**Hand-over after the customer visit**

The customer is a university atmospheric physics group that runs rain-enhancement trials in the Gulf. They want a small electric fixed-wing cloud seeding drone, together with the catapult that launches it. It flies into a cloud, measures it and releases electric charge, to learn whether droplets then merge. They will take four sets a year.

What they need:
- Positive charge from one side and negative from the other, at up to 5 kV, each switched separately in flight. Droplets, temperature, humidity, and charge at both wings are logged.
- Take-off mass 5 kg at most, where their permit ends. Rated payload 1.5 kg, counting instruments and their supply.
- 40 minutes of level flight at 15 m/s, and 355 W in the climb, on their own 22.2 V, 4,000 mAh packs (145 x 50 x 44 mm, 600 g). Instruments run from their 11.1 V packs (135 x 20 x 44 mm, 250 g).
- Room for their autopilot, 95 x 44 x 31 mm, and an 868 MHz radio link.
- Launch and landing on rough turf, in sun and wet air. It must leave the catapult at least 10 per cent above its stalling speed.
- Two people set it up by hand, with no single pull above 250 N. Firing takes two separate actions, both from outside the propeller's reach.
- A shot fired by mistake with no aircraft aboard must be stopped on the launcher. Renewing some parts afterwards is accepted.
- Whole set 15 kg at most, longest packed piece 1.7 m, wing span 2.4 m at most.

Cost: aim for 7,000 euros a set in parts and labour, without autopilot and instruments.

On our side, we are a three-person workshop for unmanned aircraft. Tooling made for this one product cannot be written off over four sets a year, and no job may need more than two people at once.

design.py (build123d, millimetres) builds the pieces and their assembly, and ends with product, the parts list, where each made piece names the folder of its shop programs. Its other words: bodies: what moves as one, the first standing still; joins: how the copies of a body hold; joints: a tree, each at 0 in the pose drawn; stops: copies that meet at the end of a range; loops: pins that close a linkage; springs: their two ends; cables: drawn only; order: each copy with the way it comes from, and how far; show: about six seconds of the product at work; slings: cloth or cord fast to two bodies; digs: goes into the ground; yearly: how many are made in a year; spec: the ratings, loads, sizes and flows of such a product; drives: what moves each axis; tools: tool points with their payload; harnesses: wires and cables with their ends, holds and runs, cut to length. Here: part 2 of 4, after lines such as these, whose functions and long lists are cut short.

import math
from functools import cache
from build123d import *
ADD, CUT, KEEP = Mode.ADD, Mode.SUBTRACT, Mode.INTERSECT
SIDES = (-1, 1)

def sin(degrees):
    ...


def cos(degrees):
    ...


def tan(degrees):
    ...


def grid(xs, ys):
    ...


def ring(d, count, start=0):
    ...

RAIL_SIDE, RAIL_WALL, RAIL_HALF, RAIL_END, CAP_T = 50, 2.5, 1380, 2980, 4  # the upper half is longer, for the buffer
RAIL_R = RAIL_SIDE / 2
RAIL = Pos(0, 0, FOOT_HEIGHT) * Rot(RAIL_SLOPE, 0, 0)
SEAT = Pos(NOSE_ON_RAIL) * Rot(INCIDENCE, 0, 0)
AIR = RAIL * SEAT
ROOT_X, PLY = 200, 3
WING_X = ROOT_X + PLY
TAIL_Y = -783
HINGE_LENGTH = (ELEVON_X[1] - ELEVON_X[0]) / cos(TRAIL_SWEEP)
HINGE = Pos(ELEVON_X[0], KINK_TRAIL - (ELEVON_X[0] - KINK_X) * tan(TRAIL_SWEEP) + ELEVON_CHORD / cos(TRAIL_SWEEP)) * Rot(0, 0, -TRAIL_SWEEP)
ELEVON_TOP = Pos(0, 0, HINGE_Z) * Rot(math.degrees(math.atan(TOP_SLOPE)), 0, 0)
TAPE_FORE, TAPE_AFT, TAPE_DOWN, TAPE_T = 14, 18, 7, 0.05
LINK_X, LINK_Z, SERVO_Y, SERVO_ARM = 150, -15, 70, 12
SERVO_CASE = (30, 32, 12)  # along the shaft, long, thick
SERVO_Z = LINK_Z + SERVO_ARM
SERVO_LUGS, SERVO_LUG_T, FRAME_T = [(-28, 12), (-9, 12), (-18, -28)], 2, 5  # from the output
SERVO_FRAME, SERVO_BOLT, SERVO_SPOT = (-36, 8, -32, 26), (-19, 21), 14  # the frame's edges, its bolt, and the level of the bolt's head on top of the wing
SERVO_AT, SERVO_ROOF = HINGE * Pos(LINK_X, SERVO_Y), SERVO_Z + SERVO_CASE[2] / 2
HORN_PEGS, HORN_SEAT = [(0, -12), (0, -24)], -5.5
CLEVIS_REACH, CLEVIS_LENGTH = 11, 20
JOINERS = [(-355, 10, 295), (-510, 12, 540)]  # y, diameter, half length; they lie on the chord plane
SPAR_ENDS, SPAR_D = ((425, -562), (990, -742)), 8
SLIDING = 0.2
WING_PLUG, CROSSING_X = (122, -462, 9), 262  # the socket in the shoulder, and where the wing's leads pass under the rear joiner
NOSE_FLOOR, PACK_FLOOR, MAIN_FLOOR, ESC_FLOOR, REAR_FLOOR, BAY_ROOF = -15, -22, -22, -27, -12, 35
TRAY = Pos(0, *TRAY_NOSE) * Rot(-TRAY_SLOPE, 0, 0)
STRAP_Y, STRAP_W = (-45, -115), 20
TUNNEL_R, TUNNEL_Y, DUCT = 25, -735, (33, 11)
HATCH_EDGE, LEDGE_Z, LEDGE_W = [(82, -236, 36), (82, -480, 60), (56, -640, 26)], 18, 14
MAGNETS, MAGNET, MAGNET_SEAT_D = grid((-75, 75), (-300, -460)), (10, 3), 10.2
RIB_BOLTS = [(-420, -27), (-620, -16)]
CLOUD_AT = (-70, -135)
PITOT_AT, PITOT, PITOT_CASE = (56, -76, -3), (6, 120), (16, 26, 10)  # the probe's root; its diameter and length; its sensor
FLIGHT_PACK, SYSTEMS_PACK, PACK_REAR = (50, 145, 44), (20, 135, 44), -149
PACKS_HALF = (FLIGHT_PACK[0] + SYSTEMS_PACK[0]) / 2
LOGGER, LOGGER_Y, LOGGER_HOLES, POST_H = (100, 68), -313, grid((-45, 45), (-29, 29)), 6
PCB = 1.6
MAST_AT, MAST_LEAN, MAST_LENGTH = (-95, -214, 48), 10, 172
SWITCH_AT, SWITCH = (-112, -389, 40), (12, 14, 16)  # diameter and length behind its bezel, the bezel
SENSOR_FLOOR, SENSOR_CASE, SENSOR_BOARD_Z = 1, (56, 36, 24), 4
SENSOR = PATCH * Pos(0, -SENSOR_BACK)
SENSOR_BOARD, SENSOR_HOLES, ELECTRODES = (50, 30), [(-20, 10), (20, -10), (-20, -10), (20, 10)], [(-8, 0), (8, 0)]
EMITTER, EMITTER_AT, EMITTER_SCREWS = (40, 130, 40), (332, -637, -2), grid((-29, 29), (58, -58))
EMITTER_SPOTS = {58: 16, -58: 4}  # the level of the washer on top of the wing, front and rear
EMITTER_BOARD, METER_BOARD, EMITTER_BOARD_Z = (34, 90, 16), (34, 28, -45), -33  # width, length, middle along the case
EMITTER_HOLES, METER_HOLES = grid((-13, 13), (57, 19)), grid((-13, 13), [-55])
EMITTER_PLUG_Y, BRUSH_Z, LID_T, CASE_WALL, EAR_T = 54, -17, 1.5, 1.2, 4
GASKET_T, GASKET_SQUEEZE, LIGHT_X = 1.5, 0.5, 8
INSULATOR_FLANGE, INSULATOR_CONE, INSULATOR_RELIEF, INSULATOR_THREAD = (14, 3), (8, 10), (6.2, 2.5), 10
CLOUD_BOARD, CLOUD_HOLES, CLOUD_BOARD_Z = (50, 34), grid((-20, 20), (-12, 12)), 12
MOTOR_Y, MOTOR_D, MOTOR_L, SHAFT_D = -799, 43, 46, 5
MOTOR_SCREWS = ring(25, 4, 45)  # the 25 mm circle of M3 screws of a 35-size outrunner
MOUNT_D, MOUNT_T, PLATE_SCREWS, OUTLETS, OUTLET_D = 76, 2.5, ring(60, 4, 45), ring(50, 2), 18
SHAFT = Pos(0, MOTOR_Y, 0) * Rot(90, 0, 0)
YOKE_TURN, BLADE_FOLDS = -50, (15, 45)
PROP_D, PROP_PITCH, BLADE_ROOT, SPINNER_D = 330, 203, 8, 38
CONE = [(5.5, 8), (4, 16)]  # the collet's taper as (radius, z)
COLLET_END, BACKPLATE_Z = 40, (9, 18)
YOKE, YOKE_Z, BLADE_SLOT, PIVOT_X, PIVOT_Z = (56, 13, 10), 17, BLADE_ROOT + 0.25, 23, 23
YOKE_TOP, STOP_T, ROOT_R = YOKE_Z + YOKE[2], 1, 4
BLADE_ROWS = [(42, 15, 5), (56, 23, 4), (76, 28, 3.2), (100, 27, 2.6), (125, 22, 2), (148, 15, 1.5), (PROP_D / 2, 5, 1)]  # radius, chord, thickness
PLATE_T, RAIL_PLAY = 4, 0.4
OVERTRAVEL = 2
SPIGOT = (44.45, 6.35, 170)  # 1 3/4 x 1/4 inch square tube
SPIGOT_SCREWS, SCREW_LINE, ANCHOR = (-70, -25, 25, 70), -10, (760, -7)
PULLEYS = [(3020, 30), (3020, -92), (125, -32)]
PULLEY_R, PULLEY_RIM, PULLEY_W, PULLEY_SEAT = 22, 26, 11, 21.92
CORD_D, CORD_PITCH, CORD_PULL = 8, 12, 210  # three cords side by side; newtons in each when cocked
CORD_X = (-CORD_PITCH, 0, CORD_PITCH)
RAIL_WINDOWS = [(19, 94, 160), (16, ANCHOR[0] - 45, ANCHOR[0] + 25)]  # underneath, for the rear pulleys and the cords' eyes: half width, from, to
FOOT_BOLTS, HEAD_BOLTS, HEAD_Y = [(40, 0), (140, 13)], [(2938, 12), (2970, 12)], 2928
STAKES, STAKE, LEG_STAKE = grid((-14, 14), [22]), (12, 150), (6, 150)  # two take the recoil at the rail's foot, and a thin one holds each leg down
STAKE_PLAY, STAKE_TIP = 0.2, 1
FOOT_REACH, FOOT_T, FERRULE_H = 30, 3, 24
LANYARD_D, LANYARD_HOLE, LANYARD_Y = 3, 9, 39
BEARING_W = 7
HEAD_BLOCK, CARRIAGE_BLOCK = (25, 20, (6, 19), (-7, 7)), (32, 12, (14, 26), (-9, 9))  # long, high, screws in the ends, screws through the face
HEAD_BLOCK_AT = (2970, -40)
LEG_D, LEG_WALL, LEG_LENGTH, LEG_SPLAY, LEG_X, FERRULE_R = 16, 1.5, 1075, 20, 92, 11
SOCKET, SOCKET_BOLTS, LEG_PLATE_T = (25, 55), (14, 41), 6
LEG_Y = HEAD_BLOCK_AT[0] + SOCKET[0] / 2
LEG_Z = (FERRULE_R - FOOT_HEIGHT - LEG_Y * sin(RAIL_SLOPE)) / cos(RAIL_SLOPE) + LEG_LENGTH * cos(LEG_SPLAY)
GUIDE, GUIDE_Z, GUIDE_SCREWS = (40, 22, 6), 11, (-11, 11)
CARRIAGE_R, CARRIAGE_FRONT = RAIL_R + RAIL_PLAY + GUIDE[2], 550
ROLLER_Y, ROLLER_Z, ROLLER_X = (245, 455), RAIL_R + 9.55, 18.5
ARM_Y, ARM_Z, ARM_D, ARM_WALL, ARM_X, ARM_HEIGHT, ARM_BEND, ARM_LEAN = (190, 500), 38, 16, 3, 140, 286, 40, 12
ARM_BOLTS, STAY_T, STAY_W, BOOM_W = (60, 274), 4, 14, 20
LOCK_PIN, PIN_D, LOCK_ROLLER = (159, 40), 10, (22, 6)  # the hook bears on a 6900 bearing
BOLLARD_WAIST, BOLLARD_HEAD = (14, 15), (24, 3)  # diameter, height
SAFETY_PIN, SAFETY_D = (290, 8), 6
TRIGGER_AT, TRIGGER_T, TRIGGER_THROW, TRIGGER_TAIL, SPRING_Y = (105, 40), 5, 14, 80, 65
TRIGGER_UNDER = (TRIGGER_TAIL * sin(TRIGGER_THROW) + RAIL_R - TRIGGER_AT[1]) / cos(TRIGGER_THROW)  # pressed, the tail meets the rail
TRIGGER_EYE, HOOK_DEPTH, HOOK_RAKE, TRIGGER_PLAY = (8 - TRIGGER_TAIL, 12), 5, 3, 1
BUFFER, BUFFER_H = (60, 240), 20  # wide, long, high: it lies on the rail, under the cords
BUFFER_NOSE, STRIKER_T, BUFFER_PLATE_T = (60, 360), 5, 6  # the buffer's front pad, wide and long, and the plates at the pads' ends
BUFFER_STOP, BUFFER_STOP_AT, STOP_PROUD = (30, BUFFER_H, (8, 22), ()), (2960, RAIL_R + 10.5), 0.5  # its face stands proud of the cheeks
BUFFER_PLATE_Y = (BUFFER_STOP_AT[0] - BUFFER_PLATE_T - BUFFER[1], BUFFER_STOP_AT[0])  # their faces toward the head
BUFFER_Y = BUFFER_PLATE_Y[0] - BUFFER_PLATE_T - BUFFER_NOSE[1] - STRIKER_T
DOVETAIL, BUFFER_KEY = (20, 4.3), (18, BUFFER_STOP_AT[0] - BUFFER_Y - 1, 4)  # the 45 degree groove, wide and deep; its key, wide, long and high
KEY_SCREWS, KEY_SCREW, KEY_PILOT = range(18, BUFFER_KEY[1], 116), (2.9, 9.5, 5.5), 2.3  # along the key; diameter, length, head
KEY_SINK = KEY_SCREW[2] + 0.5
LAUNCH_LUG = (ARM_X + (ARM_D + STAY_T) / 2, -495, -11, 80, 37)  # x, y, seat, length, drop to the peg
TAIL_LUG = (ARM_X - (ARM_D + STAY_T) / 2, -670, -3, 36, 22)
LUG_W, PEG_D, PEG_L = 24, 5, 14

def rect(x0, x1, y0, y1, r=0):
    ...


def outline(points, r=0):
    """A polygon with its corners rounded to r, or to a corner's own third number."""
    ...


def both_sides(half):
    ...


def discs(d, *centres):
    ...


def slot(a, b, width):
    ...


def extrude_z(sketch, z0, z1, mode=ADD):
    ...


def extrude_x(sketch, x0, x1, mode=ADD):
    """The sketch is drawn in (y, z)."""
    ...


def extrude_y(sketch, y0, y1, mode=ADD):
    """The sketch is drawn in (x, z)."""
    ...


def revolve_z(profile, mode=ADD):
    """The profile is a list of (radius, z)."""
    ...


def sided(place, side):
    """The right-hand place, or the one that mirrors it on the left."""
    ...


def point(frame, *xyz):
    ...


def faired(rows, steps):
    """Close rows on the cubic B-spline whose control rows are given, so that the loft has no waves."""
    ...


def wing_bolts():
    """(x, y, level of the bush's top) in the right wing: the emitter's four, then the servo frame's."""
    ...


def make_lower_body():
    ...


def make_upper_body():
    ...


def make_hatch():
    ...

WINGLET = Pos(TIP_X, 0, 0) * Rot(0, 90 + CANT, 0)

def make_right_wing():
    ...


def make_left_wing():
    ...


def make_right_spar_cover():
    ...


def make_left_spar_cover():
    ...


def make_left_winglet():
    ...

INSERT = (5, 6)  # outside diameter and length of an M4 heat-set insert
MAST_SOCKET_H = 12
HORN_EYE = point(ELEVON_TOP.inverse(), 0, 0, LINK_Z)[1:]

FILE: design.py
@cache
def make_horn():
    with BuildPart() as horn:
        extrude_z(rect(-8, 8, -29, -6, 3), HORN_SEAT - 1.6, HORN_SEAT)
        extrude_z(discs(2.9, *HORN_PEGS), HORN_SEAT, -2)
        y, z = HORN_EYE
        extrude_x(outline([(-27, HORN_SEAT - 1), (-7, HORN_SEAT - 1), (y + 4.5, z - 3.5, 2.5), (y - 3, z - 3.5, 2.5)]), -1, 1)
        extrude_x(discs(2.1, HORN_EYE), -1, 1, CUT)
    return horn.part


@cache
def make_servo_case():
    """About its output, whose arm lies in x = 0."""
    along, long, thick = SERVO_CASE
    with BuildPart() as case:
        extrude_x(rect(8 - long, 8, -thick / 2, thick / 2, 1), -3 - along, -3)
        for x, y in SERVO_LUGS:
            extrude_z(slot((x, y), (x, y - math.copysign(4, y)), 6) - discs(2.3, (x, y)), -SERVO_LUG_T / 2, SERVO_LUG_T / 2)
        extrude_x(discs(5.1), -9, -3, CUT)
    return case.part


@cache
def make_servo_output():
    with BuildPart() as arm:
        extrude_x(discs(5), -8.9, -1)
        extrude_x(discs(8), -2.8, 2)
        extrude_x(slot((0, 0), (0, -SERVO_ARM), 5.5), -1, 1)
        extrude_x(discs(2.1, (0, -SERVO_ARM)), -1, 1, CUT)
    return arm.part


@cache
def make_clevis():
    with BuildPart() as clevis:
        extrude_x(slot((0, 0), (0, CLEVIS_LENGTH - 2.5), 5), -3, 3)
        extrude_x(rect(-3, 3, -3, CLEVIS_REACH - 1), -1.15, 1.15, CUT)
        extrude_x(discs(1.92), -3, 3, CUT)
        extrude_z(discs(2), CLEVIS_REACH - 1, CLEVIS_LENGTH, CUT)
    return clevis.part


# ---- Propeller drive
@cache
def make_motor_mount():
    """A collar and a sleeve, tied by the four bosses of the motor plate."""
    front, bore = MOTOR_Y - TAIL_Y, MOTOR_D / 2 + 2
    with BuildPart() as mount:
        revolve_z([(MOUNT_D / 2 - 1, 0), (MOUNT_D / 2, front), (MOUNT_D / 2 - 3, front), (MOUNT_D / 2 - 3, 0)])
        revolve_z([(TUNNEL_R - 0.1, 0), (TUNNEL_R - 0.1, front - 19.5), (TUNNEL_R - 0.5, front - 20), (bore, front - 20), (bore, 0)])
        for inner, outer in zip(ring(2 * bore + 7, 4, 45), ring(MOUNT_D - 10, 4, 45)):
            extrude_z(slot(inner, outer, 6.5), front, 0)
        extrude_z(rect(-DUCT[0], DUCT[0], -DUCT[1], DUCT[1], 3), front - 20, 0, CUT)
        extrude_z(discs(2.3, *PLATE_SCREWS), -12, 0, CUT)
    return mount.part


@cache
def make_motor_plate():
    """Spreads the motor's heat in the propeller's draught, and lets the cooling air out; the motor comes out aft with it."""
    return plate(discs(MOUNT_D - 2), MOUNT_T, (10, [(0, 0)]), (OUTLET_D, OUTLETS), (3.3, MOTOR_SCREWS + PLATE_SCREWS))


@cache
def make_motor_stator():
    with BuildPart() as stator:
        revolve_z([(2.55, 0), (18, 0), (MOTOR_D / 2, -5), (MOTOR_D / 2, -10), (7, -10), (7, -39.8), (2.55, -39.8)])
        with BuildSketch(Plane.XY.offset(-35)):
            Circle(10)
            with PolarLocations(13, 12):
                Rectangle(8.6, 4.4)
        extrude(amount=20)
        extrude_z(rect(19, 30, -7.5, 7.5, 2), -10, -6)
        extrude_z(discs(3, *MOTOR_SCREWS), -7, 0, CUT)
    return stator.part


@cache
def make_motor_rotor():
    with BuildPart() as rotor:
        revolve_z([(0, 22), (2, 22), (SHAFT_D / 2, 21.5), (SHAFT_D / 2, -40), (20, -40), (20, -10.5), (MOTOR_D / 2, -10.5), (MOTOR_D / 2, -42), (16, -MOTOR_L), (0, -MOTOR_L)])
        with BuildSketch(Plane.XY.offset(-35)):
            with PolarLocations(19.1, 14):
                Rectangle(2.4, 6.5)
        extrude(amount=20)
        extrude_z(discs(8, *ring(22, 5)), -MOTOR_L, -40, CUT)
    return rotor.part


COLLET_BORE_END, COLLET_SLIT, SPINNER_SEAT = 23, (1.5, 16.5), 49


@cache
def make_collet():
    with BuildPart() as collet:
        revolve_z([(0, COLLET_BORE_END + 1), (2.4, COLLET_BORE_END + 1), (2.4, COLLET_BORE_END), (SHAFT_D / 2, COLLET_BORE_END), (SHAFT_D / 2, CONE[0][1]), *CONE, (4, COLLET_END - 0.8), (3.2, COLLET_END),
                   (1.5, COLLET_END), (1.5, COLLET_END - 8), (1.25, COLLET_END - 8), (1.25, COLLET_END - 10), (0, COLLET_END - 10)])
        extrude_x(rect(-COLLET_SLIT[0] / 2, COLLET_SLIT[0] / 2, 0, COLLET_SLIT[1]), -6, 6, CUT)
    return collet.part


@cache
def make_backplate():
    front, rear = BACKPLATE_Z
    with BuildPart() as plate:
        revolve_z([(0, front), (SPINNER_D / 2 - 1, front), (SPINNER_D / 2, front + 1), (SPINNER_D / 2, rear), (0, rear)])
        revolve_z([(0, CONE[0][1]), *CONE, (0, CONE[1][1])], CUT)
        extrude_z(discs(8.2), front, rear, CUT)
        extrude_z(rect(-30, 30, -YOKE[1] / 2 - 0.1, YOKE[1] / 2 + 0.1), YOKE_Z, rear, CUT)
    return plate.part


def blade_slots():
    return [rect(side * 14, side * 36, -BLADE_SLOT / 2, BLADE_SLOT / 2, 2.6) for side in SIDES]


@cache
def make_yoke():
    with BuildPart() as yoke:
        extrude_y(rect(-YOKE[0] / 2, YOKE[0] / 2, YOKE_Z, YOKE_TOP, 4), -YOKE[1] / 2, YOKE[1] / 2)
        for blade_slot in blade_slots():
            extrude_z(blade_slot, YOKE_Z, YOKE_TOP, CUT)
        extrude_z(discs(8.1), YOKE_Z, YOKE_TOP, CUT)
        extrude_y(discs(3.1, (-PIVOT_X, PIVOT_Z), (PIVOT_X, PIVOT_Z)), -10, 10, CUT)
    return yoke.part


@cache
def make_stop_plate():
    with BuildPart() as plate:
        extrude_z(discs(18) + rect(ROOT_R + 0.05 - PIVOT_X, PIVOT_X - ROOT_R - 0.05, -3.7, 3.7), 0, STOP_T)
        extrude_z(discs(8.2), 0, STOP_T, CUT)
    return plate.part


@cache
def make_spinner():
    r, base = SPINNER_D / 2, BACKPLATE_Z[1]
    with BuildPart() as spinner:
        with BuildSketch(Plane.XZ):
            with BuildLine():
                RadiusArc((r, base), (4.5, 56), -62)
                Polyline((4.5, 56), (3.1, 56), (3.1, SPINNER_SEAT), (1.7, SPINNER_SEAT), (1.7, COLLET_END + 0.1), (4, COLLET_END + 0.1), (4, 44), (10, 44))
                RadiusArc((10, 44), (r - 1.8, base), 60)
                Line((r - 1.8, base), (r, base))
            make_face()
        revolve(axis=Axis.Z)
        extrude_x(rect(-YOKE[1] / 2 - 0.3, YOKE[1] / 2 + 0.3, base, YOKE_TOP + 2), -r, r, CUT)
    return spinner.part


@cache
def make_blade():
    """Open, about its pivot; the heel of the root meets the stop plate."""
    half = BLADE_ROOT / 2
    stations = [(PIVOT_X + 8, 7.4, 7, 38), *[(r, c, t, math.degrees(math.atan(PROP_PITCH / (2 * math.pi * r)))) for r, c, t in BLADE_ROWS]]
    with BuildPart() as blade:
        for r, chord, thick, twist in faired(stations, 3):
            with BuildSketch(Plane.YZ.offset(r - PIVOT_X)):
                Ellipse(chord / 2, thick / 2, rotation=-twist)
        loft()
        extrude_y(outline([(-5.5, ROOT_R), (-5.5, 1), (-2.5, -ROOT_R, 3), (9, -ROOT_R), (9, ROOT_R)]), -half, half)
        extrude_y(discs(3.05), -half, half, CUT)
    return blade.part


# ---- Launcher
def square_tube(side, wall):
    return rect(-side / 2, side / 2, -side / 2, side / 2) - rect(wall - side / 2, side / 2 - wall, wall - side / 2, side / 2 - wall)


def rail_holes(upper):
    """(diameter, y, z) across a half of the rail, y from the rail's foot."""
    joint = [(6.6, RAIL_HALF + y, SCREW_LINE) for y in SPIGOT_SCREWS if (y > 0) == upper]
    if upper:
        return joint + [(6.6, *at) for at in HEAD_BOLTS]
    return joint + [(6.6, *at) for at in (*FOOT_BOLTS, ANCHOR)] + [(SAFETY_D + 1, *SAFETY_PIN)]


def rail_windows():
    return [rect(-half, half, start, end, 8) for half, start, end in RAIL_WINDOWS]


TOP_HOLES = [(3.3, SPRING_Y), (LANYARD_HOLE, LANYARD_Y)]  # diameter, y


@cache
def make_lower_rail():
    with BuildPart() as rail:
        extrude_y(square_tube(RAIL_SIDE, RAIL_WALL), 0, RAIL_HALF)
        for d, y, z in rail_holes(False):
            extrude_x(discs(d, (y, z)), -RAIL_R, RAIL_R, CUT)
        for window in rail_windows():
            extrude_z(window, -RAIL_R, 0, CUT)
        for d, y in TOP_HOLES:
            extrude_z(discs(d, (0, y)), 0, RAIL_R, CUT)
        extrude_z(discs(STAKE[0] + STAKE_PLAY, *STAKES), -RAIL_R, RAIL_R, CUT)
    return rail.part


@cache
def make_upper_rail():
    with BuildPart() as rail:
        extrude_y(square_tube(RAIL_SIDE, RAIL_WALL), RAIL_HALF, RAIL_END)
        for d, y, z in rail_holes(True):
            extrude_x(discs(d, (y, z)), -RAIL_R, RAIL_R, CUT)
        extrude_z(Pos(0, BUFFER_Y) * discs(KEY_PILOT, *grid([0], KEY_SCREWS)), 0, RAIL_R, CUT)
    return rail.part


@cache
def make_spigot():
    side, wall, length = SPIGOT
    with BuildPart() as spigot:
        extrude_y(square_tube(side, wall), -length / 2, length / 2)
        extrude_x(discs(6, *grid(SPIGOT_SCREWS, [SCREW_LINE])), -RAIL_R, RAIL_R, CUT)
    return spigot.part


def plate(plan, thickness, *holes):
    """A flat piece; each group of holes is (diameter, centres)."""
    with BuildPart() as flat:
        extrude_z(plan, 0, thickness)
        for d, centres in holes:
            extrude_z(discs(d, *centres), 0, thickness, CUT)
    return flat.part


def block_screws(block, y, z):
    return [(y + along, z) for along in block[2]]


HEAD_SCREWS = block_screws(HEAD_BLOCK, *HEAD_BLOCK_AT) + block_screws(BUFFER_STOP, *BUFFER_STOP_AT)
CARRIAGE_BLOCKS = [(y + ARM_D / 2, ARM_Z) for y in ARM_Y]
BOLLARD_AT = (CARRIAGE_BLOCKS[1][0] + CARRIAGE_BLOCK[0] / 2, ARM_Z + CARRIAGE_BLOCK[1] / 2)
ROLLERS = grid(ROLLER_Y, (ROLLER_Z, -ROLLER_Z - RAIL_PLAY))
GUIDE_HOLES = [(y + along, GUIDE_Z) for y in ROLLER_Y for along in GUIDE_SCREWS]


@cache
def make_foot_cheek():
    stop = LOCK_PIN[0] - LOCK_SPACER[0] / 2
    plan = outline([(26, -14), (26, 22), (80, 22), (94, 51), (stop, 51), (stop, -20), (138, -44), (110, -44), (84, -14)], 5)
    return plate(plan, PLATE_T, (6.6, FOOT_BOLTS), (8.2, [PULLEYS[2], TRIGGER_AT]))


@cache
def make_head_cheek():
    (y, top), (_, low), back, stop = *PULLEYS[:2], HEAD_BLOCK_AT[0], BUFFER_STOP_AT[0] + STOP_PROUD
    plan = outline([(HEAD_Y, -22), (HEAD_Y, 22), (stop, 22, 3), (stop, top + 18), (y + 18, top + 18, 14), (y + 18, low - 14, 12), (y - 14, low - 14, 12), (back, -54), (back, -22, 2)], 6)
    plan -= slot((y - 4, top - 28), (y - 4, low + 30), 22)
    return plate(plan, PLATE_T, (6.6, HEAD_BOLTS), (8.2, PULLEYS[:2]), (5.5, HEAD_SCREWS))


@cache
def make_carriage_plate():
    """Each cradle arm lies at the end of a slanting slot, which a carriage block shuts."""
    rear, front = LOCK_PIN[0] - 10, CARRIAGE_FRONT
    plan = outline([(rear, 55), (rear, 22), (228, -46), (470, -46), (front, -34), (front, 47), (235, 47), (215, 55)], 6)
    for y in ARM_Y:
        plan -= slot((y, ARM_Z), (y + 40, ARM_Z + 40), ARM_D + 0.3)
    plan -= [rect(302, 428, -33, 34, 12), rect(474, 534, -26, -2, 8), rect(236, 286, -22, -4, 8), Pos(SAFETY_PIN) * slot((-OVERTRAVEL, 0), (0, 0), SAFETY_D + 1)]
    return plate(plan, PLATE_T, (6.2, ROLLERS), (6.6, [LOCK_PIN]), (3.4, GUIDE_HOLES),
                 (5.5, [p for at in CARRIAGE_BLOCKS for p in block_screws(CARRIAGE_BLOCK, *at)]))


SUNK_HEAD, GUIDE_SINK = 6.72, 1  # the head of an ISO 10642 M3 screw, and how far it lies under the sliding face


@cache
def make_guide_pad():
    with BuildPart() as pad:
        extrude_z(rect(-GUIDE[0] / 2, GUIDE[0] / 2, -GUIDE[1] / 2, GUIDE[1] / 2, 3), 0, GUIDE[2])
        with Locations(*[(x, 0, GUIDE[2]) for x in GUIDE_SCREWS]):
            CounterSinkHole(1.7, SUNK_HEAD / 2 + GUIDE_SINK, counter_sink_angle=90)
    return pad.part


def leg_point(side, along):
    """(x, z) on a leg's axis, from its top."""
    return side * (LEG_X + along * sin(LEG_SPLAY)), LEG_Z - along * cos(LEG_SPLAY)


LEG_BOLTS = [leg_point(side, along) for side in SIDES for along in SOCKET_BOLTS]


@cache
def make_leg_plate():
    top = HEAD_BLOCK_AT[1] + 12
    plan = outline(both_sides([(24, top), (LEG_X + 14, LEG_Z + 8), (LEG_X + 35, LEG_Z - 48), (LEG_X + 2, LEG_Z - 60), (LEG_X - 22, LEG_Z - 16), (24, top - 42)]), 6)
    return plate(plan, LEG_PLATE_T, (5.5, LEG_BOLTS + grid(HEAD_BLOCK[3], [HEAD_BLOCK_AT[1]])))


END_THREAD = 10


def cross_block(sizes, half):
    (length, height, _, through), ends = sizes, block_screws(sizes, 0, 0)
    with BuildPart() as block:
        extrude_x(rect(0, length, -height / 2, height / 2), -half, half)
        for side in SIDES:
            extrude_x(discs(5, *ends), side * half, side * (half - END_THREAD), CUT)
            extrude_x(discs(4.2, *ends), side * half, side * (half - END_THREAD - 1.6), CUT)
        for x in through:
            extrude_y(discs(5, (x, 0)), 0, length, CUT)
    return block.part


@cache
def make_head_block():
    return cross_block(HEAD_BLOCK, RAIL_R)


@cache
def make_carriage_block():
    with BuildPart() as block:
        add(cross_block(CARRIAGE_BLOCK, CARRIAGE_R))
        extrude_z(discs(8, (0, CARRIAGE_BLOCK[0] / 2)), -CARRIAGE_BLOCK[1], CARRIAGE_BLOCK[1], CUT)
    return block.part


@cache
def make_bollard():
    """Takes the eyes of the three cords, one above the other"""
    (waist_d, waist), (head_d, head) = BOLLARD_WAIST, BOLLARD_HEAD
    with BuildPart() as bollard:
        extrude_z(discs(waist_d), 0, waist)
        extrude_z(discs(head_d), waist, waist + head)
        chamfer(bollard.edges().sort_by(Axis.Z)[-1], 1)
        extrude_z(discs(8.4), 0, waist + head, CUT)
    return bollard.part


@cache
def make_leg_socket():
    half, length = SOCKET[0] / 2, SOCKET[1]
    with BuildPart() as socket:
        extrude_z(rect(-half, half, -half, half) - discs(LEG_D + 0.1), -length, 0)
        extrude_y(discs(5.5, *[(0, -z) for z in SOCKET_BOLTS]), -half, half, CUT)
    return socket.part


@cache
def make_tube(d, wall, length):
    with BuildPart() as tube:
        extrude_z(discs(d) - discs(d - 2 * wall), 0, length)
    return tube.part


@cache
def make_leg():
    with BuildPart() as leg:
        extrude_z(discs(LEG_D) - discs(LEG_D - 2 * LEG_WALL), -LEG_LENGTH, 0)
        extrude_y(discs(5.5, *[(0, -z) for z in SOCKET_BOLTS]), -LEG_D, LEG_D, CUT)
    return leg.part


@cache
def make_foot_plate():
    """Lies on the leg's ferrule, under the head of a stake"""
    return plate(slot((0, 0), (0, FOOT_REACH), 26), FOOT_T, (LEG_D + 0.2, [(0, 0)]), (LEG_STAKE[0] + STAKE_PLAY, [(0, FOOT_REACH)]))


PULLEY_SPACER, TRIGGER_SPACER, ROLLER_SPACER = (12, 1.8, RAIL_R - CORD_PITCH - BEARING_W / 2), (12, 1.8, RAIL_R - (TRIGGER_T + TRIGGER_PLAY) / 2), (10, 1.8, CARRIAGE_R - ROLLER_X - 6)
BEARING_SPACER, LOCK_SPACER = (12, 1.8, CORD_PITCH - BEARING_W), (13, 1.3, CARRIAGE_R - LOCK_ROLLER[1] / 2)


def make_lock_spacer():
    return make_tube(*LOCK_SPACER)


def make_bearing_spacer():
    return make_tube(*BEARING_SPACER)


def make_pulley_spacer():
    return make_tube(*PULLEY_SPACER)


def make_trigger_spacer():
    return make_tube(*TRIGGER_SPACER)


def make_roller_spacer():
    return make_tube(*ROLLER_SPACER)


GROOVE_R = CORD_D / 2 + 0.2


@cache
def make_pulley():
    """Each cord has its own pulleys, so that it can be drawn alone."""
    half, seat, shoulder = PULLEY_W / 2, PULLEY_SEAT / 2, -BEARING_W / 2
    with BuildPart() as pulley:  # on one 608 bearing
        revolve_z([(seat, half), (PULLEY_RIM, half), (PULLEY_RIM, -half), (9.5, -half), (9.5, shoulder), (seat, shoulder)])
        revolve(Plane.XZ * slot((PULLEY_R + GROOVE_R - CORD_D / 2, 0), (2 * PULLEY_R, 0), 2 * GROOVE_R), Axis.Z, mode=CUT)
    return pulley.part


PIN_THREAD, ANCHOR_HALF = 12, RAIL_R - RAIL_WALL - 0.1
LOCK_SEAT_D, LOCK_TAIL_D, SEAT_PAST = PIN_D - 0.02, PIN_D - 0.2, 5


def cross_pin(half, d, tail_d=None):
    """Behind a bearing's seat, its tail is a little thinner."""
    def end(r):
        return [(0, half - PIN_THREAD - 2), (2.5, half - PIN_THREAD - 2), (2.5, half - PIN_THREAD), (3, half - PIN_THREAD), (3, half), (r - 0.3, half), (r, half - 0.3)]
    step = [(d / 2, -SEAT_PAST), (tail_d / 2, -SEAT_PAST)] if tail_d else []
    with BuildPart() as pin:
        revolve_z(end(d / 2) + step + [(r, -z) for r, z in end((tail_d or d) / 2)[::-1]])
    return pin.part


@cache
def make_carriage_pin():
    return cross_pin(CARRIAGE_R, LOCK_SEAT_D, LOCK_TAIL_D)


@cache
def make_anchor_pin():
    return cross_pin(ANCHOR_HALF, PIN_D)


@cache
def make_trigger():
    """About its pivot. The hook's face is raked so that the cords draw it shut; about 55 N on the lanyard open it"""
    crown = LOCK_ROLLER[0] / 2
    hook, pip, under = LOCK_PIN[0] - TRIGGER_AT[0] + crown + OVERTRAVEL, SPRING_Y - TRIGGER_AT[0], TRIGGER_UNDER
    plan = outline([(-TRIGGER_TAIL, under), (pip - 2.5, under), (pip - 2.5, under - 3), (pip + 2.5, under - 3), (pip + 2.5, under), (-18, under, 4), (-8, -10, 5), (10, -10, 5),
                    (32, crown, 6), (hook + crown * tan(HOOK_RAKE), crown, 2), (hook - HOOK_DEPTH * tan(HOOK_RAKE), -HOOK_DEPTH, 1), (hook + 4, -HOOK_DEPTH, 1),
                    (hook + 25, 25, 2), (20, 25, 20), (-20, 20, 20), (-TRIGGER_TAIL, 20, 6)])
    return plate(plan, TRIGGER_T, (8.3, [(0, 0)]), (5, [TRIGGER_EYE]))


SPRING = (11, 0.8, TRIGGER_AT[1] + TRIGGER_UNDER - RAIL_R)  # outside, wire, fitted length


def make_trigger_spring():
    return make_tube(*SPRING)


SAFETY_SHANK, SAFETY_LOOP, SAFETY_TAIL = 115, 14, 20


@cache
def make_safety_pin():
    with BuildPart() as pin:
        with BuildLine():
            Line((SAFETY_SHANK, 0), (0, 0))
            ThreePointArc((0, 0), (-SAFETY_LOOP, -SAFETY_LOOP), (0, -2 * SAFETY_LOOP))
            Line((0, -2 * SAFETY_LOOP), (SAFETY_TAIL, -2 * SAFETY_LOOP))
        with BuildSketch(Plane.YZ.offset(SAFETY_SHANK)):
            Circle(SAFETY_D / 2)
        sweep()
    return pin.part


@cache
def make_cradle_arm():
    """Upright, its cross bar along x."""
    with BuildPart() as arm:
        with BuildLine(Plane.XZ):
            FilletPolyline((-ARM_X, ARM_HEIGHT), (-ARM_X, 0), (ARM_X, 0), (ARM_X, ARM_HEIGHT), radius=ARM_BEND)
        sweep(Pos(-ARM_X, 0, ARM_HEIGHT) * (discs(ARM_D) - discs(ARM_D - 2 * ARM_WALL)))
        extrude_x(discs(4.2, *grid([0], ARM_BOLTS)), -2 * ARM_X, 2 * ARM_X, CUT)
    return arm.part


def arm_point(y, up):
    return y - up * sin(ARM_LEAN), ARM_Z + up * cos(ARM_LEAN)


STAY_BOLTS = [arm_point(ARM_Y[0], ARM_BOLTS[1]), arm_point(ARM_Y[1], ARM_BOLTS[1]), arm_point(ARM_Y[1], ARM_BOLTS[0])]


def fork(root, width, lug_sizes, slack):
    """A bar from the root to a fork that opens up the rail. The lug's peg lies in it, so far from its end."""
    _, y, seat, _, drop = lug_sizes
    peg = Pos(point(SEAT, 0, y, seat - drop)[1:])
    return slot(root, point(peg, -6, -14)[:2], width + 2) + peg * rect(-16, 16, -16, 8, 3) - peg * rect(-PEG_D / 2 - slack, 30, -PEG_D / 2 - 0.05, PEG_D / 2 + 1, 2)


@cache
def make_cradle_stay():
    """Braces the arms, and pushes the launch lug"""
    rear, _, low = STAY_BOLTS
    return plate(fork(rear, STAY_W, LAUNCH_LUG, 0.05) + slot(rear, low, STAY_W), STAY_T, (4.3, [rear, low]))


@cache
def make_cradle_boom():
    """Ties the arms' tops, and holds the tail against pitching either way"""
    rear, front, _ = STAY_BOLTS
    return plate(fork(rear, BOOM_W, TAIL_LUG, 3) + slot(rear, front, BOOM_W), STAY_T, (4.3, [rear, front]))


def buffer_section(width, lift=0):
    groove_w, groove_h = DOVETAIL
    return rect(-width / 2, width / 2, lift, BUFFER_H) - outline(both_sides([(groove_w / 2 - groove_h, 0), (groove_w / 2, groove_h)]))


# Both pads are polypropylene bead foam of 150 g a litre. Together they take 1019 J at 75 % crush, and stop an empty shot.
# They recover after a launch, and are renewed after an empty shot.
def buffer_pad(width, length):
    with BuildPart() as pad:
        extrude_y(buffer_section(width), 0, length)
    return pad.part


@cache
def make_buffer():
    return buffer_pad(*BUFFER)


@cache
def make_buffer_nose():
    """As wide as the pad behind it, so that both are crushed alike and pass between the carriage plates"""
    return buffer_pad(*BUFFER_NOSE)


PLATE_LIFT = 0.5


@cache
def make_striker():
    """Spreads the blow of the front carriage block over the nose's end"""
    return plate(buffer_section(BUFFER_NOSE[0], PLATE_LIFT), STRIKER_T)


@cache
def make_buffer_plate():
    """Backs the whole width of the buffer at each end, and holds it down on the key"""
    return plate(buffer_section(BUFFER[0], PLATE_LIFT), BUFFER_PLATE_T)

def key_section():
    (width, _, height), foot = BUFFER_KEY, DOVETAIL[0] / 2 - DOVETAIL[1] - SLIDING
    return both_sides([(foot, 0), (width / 2, width / 2 - foot), (width / 2, height)])


@cache
def make_buffer_key():
    """The pads slide along it as they are squeezed, and cannot buckle; the carriage passes over it"""
    _, length, height = BUFFER_KEY
    with BuildPart() as key:
        extrude_y(outline(key_section()), 0, length)
        with Locations(*[(0, y, height) for y in KEY_SCREWS]):
            CounterSinkHole(1.6, KEY_SINK / 2, counter_sink_angle=90)
    return key.part


@cache
def make_buffer_stop():
    return cross_block(BUFFER_STOP, RAIL_R)


# ---- Bought parts
CAP_HEADS = {3: (5.5, 3, 2.5), 4: (7, 4, 3), 5: (8.5, 5, 4), 6: (10, 6, 5), 8: (13, 8, 6)}  # diameter, height, key
BUTTON_HEADS = {2.2: (4.2, 1.8, 1.3), 2.9: (5.5, 2.4, 2), 3: (5.7, 1.65, 2), 4.2: (8, 3.5, 2.5), 6: (10.5, 3.3, 4)}
LOCKNUTS = {2: (4, 1.6, 1.6), 3: (5.5, 2.4, 4), 4: (7, 3.2, 5), 5: (8, 4.7, 6.2), 6: (10, 5.2, 7), 6.35: (8, 2, 2), 8: (13, 6.8, 9.2)}  # across flats, hexagon, height


@cache
def make_screw(d, length, button=False):
    head, height, key = (BUTTON_HEADS if button else CAP_HEADS)[d]
    crown = [(head / 2, 0.25 * height), (0.42 * head, 0.65 * height), (0.26 * head, height)] if button else [(head / 2, 0.9 * height), (0.45 * head, height)]
    with BuildPart() as screw:
        revolve_z([(0, -length), (d / 2 - 0.3, -length), (d / 2, 0.3 - length), (d / 2, 0), (head / 2, 0), *crown, (0, height)])
        with BuildSketch(Plane.XY.offset(height)):
            RegularPolygon(key / 2, 6, major_radius=False)
        extrude(amount=-0.55 * height, mode=CUT)
    return screw.part


@cache
def make_sunk_screw(d, length, head):
    with BuildPart() as screw:
        revolve_z([(0, -length), (d / 2, -length), (d / 2, (d - head) / 2), (head / 2, 0), (0, 0)])
        with BuildSketch():
            RegularPolygon(1, 6, major_radius=False)
        extrude(amount=-1.1, mode=CUT)
    return screw.part


ARM_SCREW_L = 25


@cache
def make_arm_screw():
    with BuildPart() as screw:
        revolve_z([(0, -ARM_SCREW_L), (1.9, -ARM_SCREW_L), (2.5, 0.6 - ARM_SCREW_L), (2.5, 0), (0, 0)])
        with BuildSketch():
            RegularPolygon(1.25, 6, major_radius=False)
        extrude(amount=-3, mode=CUT)
    return screw.part


@cache
def make_nut(d, locking=True):
    flats, hexagon, height = LOCKNUTS[d]
    with BuildPart() as nut:
        with BuildSketch():
            RegularPolygon(flats / 2, 6, major_radius=False)
        extrude(amount=hexagon)
        if locking:
            extrude_z(discs(0.9 * flats), hexagon, height)
        extrude_z(discs(d), 0, height, CUT)
    return nut.part


@cache
def make_round(d, z0, z1):
    with BuildPart() as rod:
        extrude_z(discs(d), z0, z1)
    return rod.part


@cache
def make_unit(width, length, height, r=2):
    """A cased or shrink-wrapped unit standing on z = 0."""
    with BuildPart() as unit:
        extrude_y(rect(-width / 2, width / 2, 0, height, r), -length / 2, length / 2)
    return unit.part


CARRIER, MODEM, RECEIVER, POWER_MODULE, ESC, GPS = (44, 95, 15), (26, 50, 12), (22, 32, 9), (20, 36, 12), (33, 60, 16), (50, 14)


@cache
def make_autopilot():
    w, l, h = CARRIER[0] / 2, CARRIER[1] / 2, CARRIER[2]
    with BuildPart() as unit:
        extrude_z(rect(-w, w, -l, l, 4), 0, h)
        extrude_z(rect(-19, 19, -19, 19, 3), h, 31)
        chamfer(unit.edges().group_by(Axis.Z)[-1], 1.5)
    return unit.part


@cache
def make_speed_controller():
    with BuildPart() as unit:
        add(make_unit(*ESC))
        for x in range(-12, 13, 4):
            extrude_z(rect(x - 1, x + 1, -22, 22), ESC[2] - 3, ESC[2], CUT)
    return unit.part


@cache
def make_navigation_unit():
    with BuildPart() as unit:
        revolve_z([(0, 0), (GPS[0] / 2, 0), (GPS[0] / 2, GPS[1], 5), (0, GPS[1])])
    return unit.part


@cache
def make_arming_switch():
    d, length, bezel = SWITCH
    with BuildPart() as switch:
        revolve_z([(0, -length), (d / 2, -length), (d / 2, 0), (bezel / 2, 0), (bezel / 2, 4, 1), (4.5, 4), (4.5, 6, 1), (0, 6)])
    return switch.part


@cache
def make_airspeed_probe():
    (d, length), (width, deep, height) = PITOT, PITOT_CASE
    with BuildPart() as probe:
        extrude_y(rect(-width / 2, width / 2, -height / 2, height / 2, 1), -deep, 0)
        extrude_y(discs(d), 0, length - 55)
        extrude_y(discs(4), 0, length)
        fillet(probe.edges().sort_by(Axis.Y)[-1], 1)
        extrude_y(discs(1.5), length - 10, length, CUT)
        extrude_x(discs(1, (length - 20, 0)), -d, d, CUT)
    return probe.part


@cache
def make_insert():
    with BuildPart() as insert:
        extrude_z(discs(INSERT[0]) - discs(4), -INSERT[1], 0)
    return insert.part


@cache
def make_thumb_screw():
    with BuildPart() as screw:
        revolve_z([(0, -8), (1.7, -8), (2, -7.7), (2, 0), (4, 0), (4, 6), (8, 6), (8, 9.5), (0, 9.5)])
    return screw.part


@cache
def make_mast():
    knuckle = MAST_SOCKET_H + 12
    with BuildPart() as mast:
        extrude_z(discs(6.35), 2, MAST_SOCKET_H)
        extrude_z(discs(11), MAST_SOCKET_H, knuckle + 2)
        with BuildPart(mode=Mode.PRIVATE) as whip:
            revolve_z([(0, 0), (5, 0), (3.5, MAST_LENGTH - 12, 3), (0, MAST_LENGTH - 12)])
        add(Pos(0, 0, knuckle) * Rot(MAST_LEAN, 0, 0) * whip.part)
    return mast.part


@cache
def make_brush():
    with BuildPart() as brush:
        revolve_z([(0, -12), (1.4, -12), (1.54, -10), (1.54, INSULATOR_CONE[1]), (2.2, INSULATOR_CONE[1]), (2.2, 14), (1, 14), (2.5, 26), (0, 26)])
    return brush.part


@cache
def make_battery_strap():
    inside = rect(-PACKS_HALF, PACKS_HALF, 0, PLY + FLIGHT_PACK[2])
    with BuildPart() as strap:
        extrude_y(rect(-PACKS_HALF - 1.2, PACKS_HALF + 1.2, -1.2, PLY + FLIGHT_PACK[2] + 1.2, 1.2) - inside, -STRAP_W / 2, STRAP_W / 2)
    return strap.part


@cache
def make_rail_cap():
    with BuildPart() as cap:
        extrude_y(rect(-RAIL_R, RAIL_R, -RAIL_R, RAIL_R, 1), -CAP_T, 0)
        extrude_y(square_tube(RAIL_SIDE - 2 * RAIL_WALL, 2), 0, 14)
        extrude_y(discs(10), -CAP_T, 0, CUT)
    return cap.part


@cache
def make_leg_cap():
    with BuildPart() as cap:
        extrude_z(discs(LEG_D), 0, 3)
        fillet(cap.edges().sort_by(Axis.Z)[-1], 1.5)
        extrude_z(discs(LEG_D - 2 * LEG_WALL + 0.08) - discs(10), -10, 0)
    return cap.part


@cache
def make_ferrule():
    with BuildPart() as ferrule:
        Sphere(FERRULE_R)
        extrude_z(discs(2 * FERRULE_R - 1), 0, FERRULE_H)
        extrude_z(discs(LEG_D - 0.5), 0, FERRULE_H, CUT)
    return ferrule.part


@cache
def make_stake(d, length):
    r, head = d / 2, d / 2 + 3
    with BuildPart() as stake:
        revolve_z([(0, -length), (STAKE_TIP / 2, -length), (r, 1.5 * d - length), (r, 0), (head, 0), (head, 3, 1), (0, 3)])
    return stake.part


# ---- Places
X, Y, Z = Vector(1, 0, 0), Vector(0, 1, 0), Vector(0, 0, 1)


def facing(frame, at, way):
    """The place in a frame whose z points that way."""
    return frame * Plane(at, z_dir=way).location


def upright(frame, side, inner, thickness, y=0, z=0):
    """A flat piece drawn in (y, z), on one side, its inner face that far from the middle."""
    return frame * Pos(inner if side > 0 else -inner - thickness, y, z) * Plane.YZ.location


def across(x, spots, sides=SIDES, way=1, frame=RAIL):
    """Places at x on the given sides, left first, that face outward (way 1) or inward."""
    return [facing(frame, (side * x, *spot), X * side * way) for side in sides for spot in spots]


def mirrored(place):
    return [AIR * sided(place, side) for side in SIDES]


def stake_depth(seat, length):
    """How far a stake is driven, from its point on the turf to its head on the seat."""
    plumb = Plane(seat).z_dir.Z
    return length - (seat.position.Z - STAKE_TIP / 2 * math.sqrt(1 - plumb ** 2)) / plumb


FLIP = Rot(180, 0, 0)
LEFT, RIGHT = (-1,), (1,)
CHEEK_OUT, CARRIAGE_OUT, STAY_IN = RAIL_R + PLATE_T, CARRIAGE_R + PLATE_T, ARM_X + ARM_D / 2
TRAY_Z = MAIN_FLOOR + PLY
WHEELS = [facing(RAIL, (x, *at), X if x >= 0 else -X) for at in PULLEYS for x in CORD_X]  # the outer pulleys have their shoulders inboard
LEGS = [RAIL * Pos(side * LEG_X, LEG_Y, LEG_Z) * Rot(0, -side * LEG_SPLAY, 0) for side in SIDES]
FEET = [leg * Pos(0, 0, FERRULE_H - LEG_LENGTH) * Rot(0, 0, 180) for leg in LEGS]
STAKE_SEATS, LEG_STAKE_SEATS = [RAIL * Pos(*at, RAIL_R) for at in STAKES], [foot * Pos(0, FOOT_REACH, FOOT_T) for foot in FEET]
STAKE_DEPTH, LEG_STAKE_DEPTH = stake_depth(STAKE_SEATS[0], STAKE[1]), stake_depth(LEG_STAKE_SEATS[0], LEG_STAKE[1])
LUGS = [(AIR * Pos(side * x, y, z), drop) for x, y, z, _, drop in (LAUNCH_LUG, TAIL_LUG) for side in SIDES]
HINGES, SENSORS, EMITTERS = mirrored(HINGE), mirrored(SENSOR * Pos(0, 0, SENSOR_FLOOR)), mirrored(Pos(EMITTER_AT))
SENSORS[0] *= Rot(0, 0, 180)
LINKS = [hinge * Pos(side * LINK_X, 0, 0) for side, hinge in zip(SIDES, HINGES)]
BRUSHES = [facing(emitter, (0, -EMITTER[1] / 2, BRUSH_Z), -Y) for emitter in EMITTERS]
MOTOR, CLOUD, LOGGER_AT = AIR * SHAFT, AIR * Pos(*CLOUD_AT, NOSE_FLOOR), AIR * Pos(0, LOGGER_Y, TRAY_Z + POST_H)
HUB = MOTOR * Rot(0, 0, YOKE_TURN)
PIVOTS = [HUB * Rot(0, 0, turn) * Pos(PIVOT_X, 0, PIVOT_Z) for turn in (0, 180)]
TAPE_Z = TAPE_T / 2 + 0.02
JOINT_SPOTS = [(RAIL_HALF + y, SCREW_LINE) for y in SPIGOT_SCREWS]
ROD_LENGTH = SERVO_Y - 2 * CLEVIS_REACH
SPAR_WAY = Vector(SPAR_ENDS[1]) - Vector(SPAR_ENDS[0])
JOINER_AT = [facing(AIR, (-half, y, (d + SLIDING) / 2), X) for y, d, half in JOINERS]

AT = {
    "Spigot screw": across(RAIL_R, JOINT_SPOTS),
    "Anchor screw": across(RAIL_R, [ANCHOR]),
    "Foot cheek": [upright(RAIL, side, RAIL_R, PLATE_T) for side in SIDES],
    "Head cheek": [upright(RAIL, side, RAIL_R, PLATE_T) for side in SIDES],
    "Cheek bolt": across(CHEEK_OUT, FOOT_BOLTS + HEAD_BOLTS, LEFT),
    "Cheek nut": across(CHEEK_OUT, FOOT_BOLTS + HEAD_BOLTS, RIGHT),
    "Axle": across(CHEEK_OUT, [*PULLEYS, TRIGGER_AT], LEFT),
    "Axle nut": across(CHEEK_OUT, [*PULLEYS, TRIGGER_AT], RIGHT),
    "Pulley": WHEELS,
    "Pulley outer ring": [wheel * Pos(0, 0, -BEARING_W / 2) for wheel in WHEELS],
    "Pulley inner ring": [wheel * Pos(0, 0, -BEARING_W / 2) for wheel in WHEELS],
    "Pulley spacer": [place for at in PULLEYS for place in across(RAIL_R, [at], way=-1)],
    "Bearing spacer": [place for at in PULLEYS for place in across(BEARING_W / 2, [at])],
    "Trigger spacer": across(RAIL_R, [TRIGGER_AT], way=-1),
    "Head block screw": across(CHEEK_OUT, HEAD_SCREWS),
    "Leg plate screw": [facing(RAIL, (x, HEAD_BLOCK_AT[0] - LEG_PLATE_T, HEAD_BLOCK_AT[1]), -Y) for x in HEAD_BLOCK[3]],
    "Leg socket": LEGS,
    "Leg": LEGS,
    "Leg cap": LEGS,
    "Ferrule": [leg * Pos(0, 0, -LEG_LENGTH) for leg in LEGS],
    "Foot plate": FEET,
    "Stake": [seat * Pos(0, 0, STAKE_DEPTH) for seat in STAKE_SEATS],
    "Leg stake": [seat * Pos(0, 0, LEG_STAKE_DEPTH) for seat in LEG_STAKE_SEATS],
    "Leg bolt": [facing(RAIL, (x, HEAD_BLOCK_AT[0] - LEG_PLATE_T, z), -Y) for x, z in LEG_BOLTS],
    "Leg nut": [facing(RAIL, (x, HEAD_BLOCK_AT[0] + SOCKET[0], z), Y) for x, z in LEG_BOLTS],
    "Key screw": [RAIL * Pos(0, BUFFER_Y + y, RAIL_R + BUFFER_KEY[2] - (KEY_SINK - KEY_SCREW[2]) / 2) for y in KEY_SCREWS],
    "Buffer plate": [RAIL * Pos(0, y, RAIL_R) * Plane.XZ.location for y in BUFFER_PLATE_Y],
    "Carriage plate": [upright(RAIL, side, CARRIAGE_R, PLATE_T) for side in SIDES],
    "Carriage block": [RAIL * Pos(0, *at) for at in CARRIAGE_BLOCKS],
    "Carriage screw": across(CARRIAGE_OUT, [spot for at in CARRIAGE_BLOCKS for spot in block_screws(CARRIAGE_BLOCK, *at)]),
    "Carriage pin": across(0, [LOCK_PIN], RIGHT),
    "Carriage pin screw": across(CARRIAGE_OUT, [LOCK_PIN]),
    "Lock spacer": across(CARRIAGE_R, [LOCK_PIN], way=-1),
    "Guide pad": [RAIL * Plane((side * CARRIAGE_R, y, GUIDE_Z), Y, -X * side).location for side in SIDES for y in ROLLER_Y],
    "Guide screw": across(CARRIAGE_R - GUIDE[2] + GUIDE_SINK, GUIDE_HOLES, way=-1),
    "Guide nut": across(CARRIAGE_OUT, GUIDE_HOLES),
    "Roller": across(ROLLER_X, ROLLERS),
    "Roller spacer": across(CARRIAGE_R, ROLLERS, way=-1),
    "Roller bolt": across(ROLLER_X, ROLLERS, way=-1),
    "Roller nut": across(CARRIAGE_OUT, ROLLERS),
    "Cradle arm": [RAIL * Pos(0, y, ARM_Z) * Rot(ARM_LEAN, 0, 0) for y in ARM_Y],
    "Arm screw": [facing(RAIL, (x, y + ARM_SCREW_L, z), Y) for y, z in CARRIAGE_BLOCKS for x in CARRIAGE_BLOCK[3]],
    "Cradle stay": [upright(RAIL, side, STAY_IN, STAY_T) for side in SIDES],
    "Cradle boom": [upright(RAIL, side, STAY_IN - ARM_D - STAY_T, STAY_T) for side in SIDES],
    "Fork bolt": across(STAY_IN + STAY_T, STAY_BOLTS[:1]),
    "Stay bolt": [facing(RAIL, (side * (STAY_IN + over), *at), X * side) for side in SIDES for at, over in zip(STAY_BOLTS[1:], (0, STAY_T))],
    "Stay nut": [facing(RAIL, (side * (STAY_IN - ARM_D - over), *at), -X * side) for side in SIDES for at, over in zip(STAY_BOLTS, (STAY_T, STAY_T, 0))],
    "Launch lug": [at for at, _ in LUGS[:2]],
    "Tail lug": [at for at, _ in LUGS[2:]],
    "Launch peg": [facing(at, (-PEG_L / 2, 0, -drop), X) for at, drop in LUGS],
    "Body rib": [upright(AIR, side, ROOT_X - PLY, PLY) for side in SIDES],
    "Wing rib": [upright(AIR, side, ROOT_X, PLY) for side in SIDES],
    "Rib bolt": across(WING_X, RIB_BOLTS, frame=AIR),
    "Rib nut": across(ROOT_X - PLY, RIB_BOLTS, way=-1, frame=AIR),
    "Spar": mirrored(facing(Pos(), (*SPAR_ENDS[0], SPAR_D / 2 + 0.05), SPAR_WAY)),
    "Hinge tape": [hinge * ELEVON_TOP * Pos(0, 0, TAPE_Z) * Rot(0, turn, 0) for hinge, turn in zip(HINGES, (180, 0))],
    "Inner tape": mirrored(HINGE * ELEVON_TOP * Pos(HINGE_LENGTH / 2, 0)),
    "Servo frame": [link * Pos(0, SERVO_Y, SERVO_ROOF - drop) * Rot(0, turn, 0) for link, turn, drop in zip(LINKS, (180, 0), (0, FRAME_T))],
    "Servo screw": [AIR * sided(SERVO_AT * Pos(*at, SERVO_Z - SERVO_LUG_T / 2), side) * FLIP for side in SIDES for at in SERVO_LUGS],
    "Servo bush": mirrored(Pos(wing_bolts()[-1])),
    "Servo bolt": mirrored(Pos(wing_bolts()[-1])),
    "Servo nut": mirrored(SERVO_AT * Pos(*SERVO_BOLT, SERVO_ROOF - FRAME_T) * FLIP),
    "Front bush": [emitter * Pos(x, y, EMITTER_SPOTS[y] - EMITTER_AT[2]) for emitter in EMITTERS for x, y in EMITTER_SCREWS if y > 0],
    "Rear bush": [emitter * Pos(x, y, EMITTER_SPOTS[y] - EMITTER_AT[2]) for emitter in EMITTERS for x, y in EMITTER_SCREWS if y < 0],
    "Plug bracket": [AIR * Pos(side * WING_PLUG[0], WING_PLUG[1]) * Rot(0, 0, turn) for side, turn in zip(SIDES, (180, 0))],
    "Battery strap": [AIR * TRAY * Pos(0, y) for y in STRAP_Y],
    "Horn": [link * ELEVON_TOP for link in LINKS],
    "Servo case": [link * Pos(0, SERVO_Y, SERVO_Z) * Rot(0, turn, 0) for link, turn in zip(LINKS, (180, 0))],
    "Servo output": [link * Pos(0, SERVO_Y, SERVO_Z) * Rot(0, 0, turn) for link, turn in zip(LINKS, (180, 0))],
    "Pushrod": [facing(link, (0, SERVO_Y - CLEVIS_REACH, LINK_Z), Y) for link in LINKS],
    "Clevis": [link * Pos(0, y, LINK_Z) * Rot(turn, 0, 0) for link in LINKS for y, turn in ((0, -90), (SERVO_Y, 90))],
    "Clevis nut": [facing(link, (0, y, LINK_Z), toward) for link in LINKS for y, toward in ((CLEVIS_LENGTH, Y), (SERVO_Y - CLEVIS_LENGTH, -Y))],
    "Clevis pin": [facing(link, (-3, y, LINK_Z), X) for link in LINKS for y in (0, SERVO_Y)],
    "Charge sensor case": SENSORS,
    "Charge board": [sensor * Pos(0, 0, SENSOR_BOARD_Z) for sensor in SENSORS],
    "Electrode": [sensor * Pos(*at, SENSOR_BOARD_Z + PCB) for sensor in SENSORS for at in ELECTRODES],
    "Electrode seal": [sensor * Pos(*at, SENSOR_CASE[2]) for sensor in SENSORS for at in ELECTRODES],
    "Charge board screw": [sensor * Pos(*at, SENSOR_BOARD_Z) * FLIP for sensor in SENSORS for at in SENSOR_HOLES],
    "Emitter case": EMITTERS,
    "Emitter lid": EMITTERS,
    "Emitter gasket": [emitter * Pos(0, 0, -LID_T - GASKET_T) for emitter in EMITTERS],
    "Meter board": [emitter * Pos(0, 0, EMITTER_BOARD_Z) for emitter in EMITTERS],
    "Emitter board screw": [emitter * Pos(*at, EMITTER_BOARD_Z + PCB) for emitter in EMITTERS for at in EMITTER_HOLES + METER_HOLES],
    "Brush insulator": BRUSHES,
    "Brush": BRUSHES,
    "Insulator nut": [brush * Pos(0, 0, -CASE_WALL) * FLIP for brush in BRUSHES],
    "Emitter washer": [emitter * Pos(x, y, EMITTER_SPOTS[y] - EMITTER_AT[2]) for emitter in EMITTERS for x, y in EMITTER_SCREWS],
    "Emitter front screw": [emitter * Pos(x, y, EMITTER_SPOTS[y] - EMITTER_AT[2] + 0.5) for emitter in EMITTERS for x, y in EMITTER_SCREWS if y > 0],
    "Emitter rear screw": [emitter * Pos(x, y, EMITTER_SPOTS[y] - EMITTER_AT[2] + 0.5) for emitter in EMITTERS for x, y in EMITTER_SCREWS if y < 0],
    "Emitter nut": [emitter * Pos(x, y, -LID_T - EAR_T) * FLIP for emitter in EMITTERS for x, y in EMITTER_SCREWS],
    "Board post": [LOGGER_AT * Pos(*at, -POST_H) for at in LOGGER_HOLES],
    "Logger screw": [LOGGER_AT * Pos(*at, PCB) for at in LOGGER_HOLES],
    "Cloud board screw": [CLOUD * Pos(*at, CLOUD_BOARD_Z + PCB) for at in CLOUD_HOLES],
    "Ledge magnet": [AIR * Pos(*at, LEDGE_Z - MAGNET[1]) for at in MAGNETS],
    "Hatch magnet": [AIR * Pos(*at, LEDGE_Z) for at in MAGNETS],
    "Motor screw": [MOTOR * Pos(*at, MOUNT_T) for at in MOTOR_SCREWS],
    "Motor plate screw": [MOTOR * Pos(*at, MOUNT_T) for at in PLATE_SCREWS],
    "Blade": [pivot * Rot(0, -fold, 0) for pivot, fold in zip(PIVOTS, BLADE_FOLDS)],
    "Blade screw": [facing(pivot, Y * YOKE[1] / 2, Y) for pivot in PIVOTS],
    "Blade nut": [facing(pivot, -Y * YOKE[1] / 2, -Y) for pivot in PIVOTS],
}

if __name__ == "__main__":
    assembly = Compound(children=[
        RAIL * make_lower_rail(),  # Lower rail-1
        RAIL * make_upper_rail(),  # Upper rail-1
        RAIL * make_rail_cap(),  # Rail cap-1
        RAIL * Pos(0, RAIL_HALF, 0) * make_spigot(),  # Spigot-1
        *[at * make_screw(6, 10, True) for at in AT["Spigot screw"]],  # Spigot screw
        facing(RAIL, (0, *ANCHOR), X) * make_anchor_pin(),  # Anchor pin-1
        *[at * make_screw(6, 12, True) for at in AT["Anchor screw"]],  # Anchor screw
        *[at * make_foot_cheek() for at in AT["Foot cheek"]],  # Foot cheek
        *[at * make_head_cheek() for at in AT["Head cheek"]],  # Head cheek
        *[at * make_screw(6, 70) for at in AT["Cheek bolt"]],  # Cheek bolt
        *[at * make_nut(6) for at in AT["Cheek nut"]],  # Cheek nut
        *[at * make_screw(8, 70) for at in AT["Axle"]],  # Axle
        *[at * make_nut(8) for at in AT["Axle nut"]],  # Axle nut
        *[at * make_pulley() for at in AT["Pulley"]],  # Pulley
        *[at * make_tube(22, 4.6, 7) for at in AT["Pulley outer ring"]],  # Pulley outer ring
        *[at * make_tube(12.5, 2.25, 7) for at in AT["Pulley inner ring"]],  # Pulley inner ring
        *[at * make_pulley_spacer() for at in AT["Pulley spacer"]],  # Pulley spacer
        *[at * make_bearing_spacer() for at in AT["Bearing spacer"]],  # Bearing spacer
        upright(RAIL, 1, -TRIGGER_T / 2, TRIGGER_T, *TRIGGER_AT) * make_trigger(),  # Trigger-1
        *[at * make_trigger_spacer() for at in AT["Trigger spacer"]],  # Trigger spacer
        RAIL * Pos(0, SPRING_Y, RAIL_R) * make_trigger_spring(),  # Trigger spring-1
        RAIL * Pos(0, SPRING_Y, RAIL_R) * make_screw(4.2, 9.5, True),  # Spring seat screw-1
        RAIL * Pos(0, *HEAD_BLOCK_AT) * make_head_block(),  # Head block-1
        *[at * make_screw(5, 12) for at in AT["Head block screw"]],  # Head block screw
        RAIL * Pos(0, HEAD_BLOCK_AT[0], 0) * Plane.XZ.location * make_leg_plate(),  # Leg plate-1
        *[at * make_screw(5, 20) for at in AT["Leg plate screw"]],  # Leg plate screw
        *[at * make_leg_socket() for at in AT["Leg socket"]],  # Leg socket
        *[at * make_leg() for at in AT["Leg"]],  # Leg
        *[at * make_leg_cap() for at in AT["Leg cap"]],  # Leg cap
        *[at * make_ferrule() for at in AT["Ferrule"]],  # Ferrule
        *[at * make_foot_plate() for at in AT["Foot plate"]],  # Foot plate
        *[at * make_stake(*STAKE) for at in AT["Stake"]],  # Stake
        *[at * make_stake(*LEG_STAKE) for at in AT["Leg stake"]],  # Leg stake
        *[at * make_screw(5, 40) for at in AT["Leg bolt"]],  # Leg bolt
        *[at * make_nut(5) for at in AT["Leg nut"]],  # Leg nut
        RAIL * Pos(0, BUFFER_Y, RAIL_R) * make_buffer_key(),  # Buffer key-1
        *[at * make_sunk_screw(*KEY_SCREW) for at in AT["Key screw"]],  # Key screw
        RAIL * Pos(0, BUFFER_PLATE_Y[0], RAIL_R) * make_buffer(),  # Buffer-1
        *[at * make_buffer_plate() for at in AT["Buffer plate"]],  # Buffer plate
        RAIL * Pos(0, BUFFER_Y + STRIKER_T, RAIL_R) * make_buffer_nose(),  # Buffer nose-1
        RAIL * Pos(0, BUFFER_Y + STRIKER_T, RAIL_R) * Plane.XZ.location * make_striker(),  # Striker-1
        RAIL * Pos(0, *BUFFER_STOP_AT) * make_buffer_stop(),  # Buffer stop-1
        RAIL * Pos(-SAFETY_TAIL - CARRIAGE_OUT, *SAFETY_PIN) * Rot(90, 0, 0) * make_safety_pin(),  # Safety pin-1
        *[at * make_carriage_plate() for at in AT["Carriage plate"]],  # Carriage plate
        *[at * make_carriage_block() for at in AT["Carriage block"]],  # Carriage block
        *[at * make_screw(5, 12) for at in AT["Carriage screw"]],  # Carriage screw
        *[at * make_carriage_pin() for at in AT["Carriage pin"]],  # Carriage pin
        *[at * make_screw(6, 12, True) for at in AT["Carriage pin screw"]],  # Carriage pin screw
        facing(RAIL, (-LOCK_ROLLER[1] / 2, *LOCK_PIN), X) * make_tube(LOCK_ROLLER[0], 3.9, LOCK_ROLLER[1]),  # Lock outer ring-1
        facing(RAIL, (-LOCK_ROLLER[1] / 2, *LOCK_PIN), X) * make_tube(PIN_D + 3.8, 1.9, LOCK_ROLLER[1]),  # Lock inner ring-1
        *[at * make_lock_spacer() for at in AT["Lock spacer"]],  # Lock spacer
        RAIL * Pos(0, *BOLLARD_AT) * make_bollard(),  # Bollard-1
        RAIL * Pos(0, *BOLLARD_AT) * Pos(0, 0, BOLLARD_WAIST[1] + BOLLARD_HEAD[1]) * make_screw(8, 30),  # Bollard screw-1
        *[at * make_guide_pad() for at in AT["Guide pad"]],  # Guide pad
        *[at * make_sunk_screw(3, 16, SUNK_HEAD) for at in AT["Guide screw"]],  # Guide screw
        *[at * make_nut(3) for at in AT["Guide nut"]],  # Guide nut
        *[at * make_tube(19, 6.5, 6) for at in AT["Roller"]],  # Roller
        *[at * make_roller_spacer() for at in AT["Roller spacer"]],  # Roller spacer
        *[at * make_screw(6, 25) for at in AT["Roller bolt"]],  # Roller bolt
        *[at * make_nut(6) for at in AT["Roller nut"]],  # Roller nut
        *[at * make_cradle_arm() for at in AT["Cradle arm"]],  # Cradle arm
        *[at * make_arm_screw() for at in AT["Arm screw"]],  # Arm screw
        *[at * make_cradle_stay() for at in AT["Cradle stay"]],  # Cradle stay
        *[at * make_cradle_boom() for at in AT["Cradle boom"]],  # Cradle boom
        *[at * make_screw(4, 30) for at in AT["Fork bolt"]],  # Fork bolt
        *[at * make_screw(4, 25) for at in AT["Stay bolt"]],  # Stay bolt
        *[at * make_nut(4) for at in AT["Stay nut"]],  # Stay nut
        AIR * make_lower_body(),  # Lower body-1
        AIR * make_upper_body(),  # Upper body-1
        AIR * make_hatch(),  # Hatch-1
        AIR * make_left_wing(),  # Left wing-1
        AIR * make_right_wing(),  # Right wing-1
        AIR * make_left_spar_cover(),  # Left spar cover-1
        AIR * make_right_spar_cover(),  # Right spar cover-1
        AIR * sided(WINGLET, -1) * make_left_winglet(),  # Left winglet-1
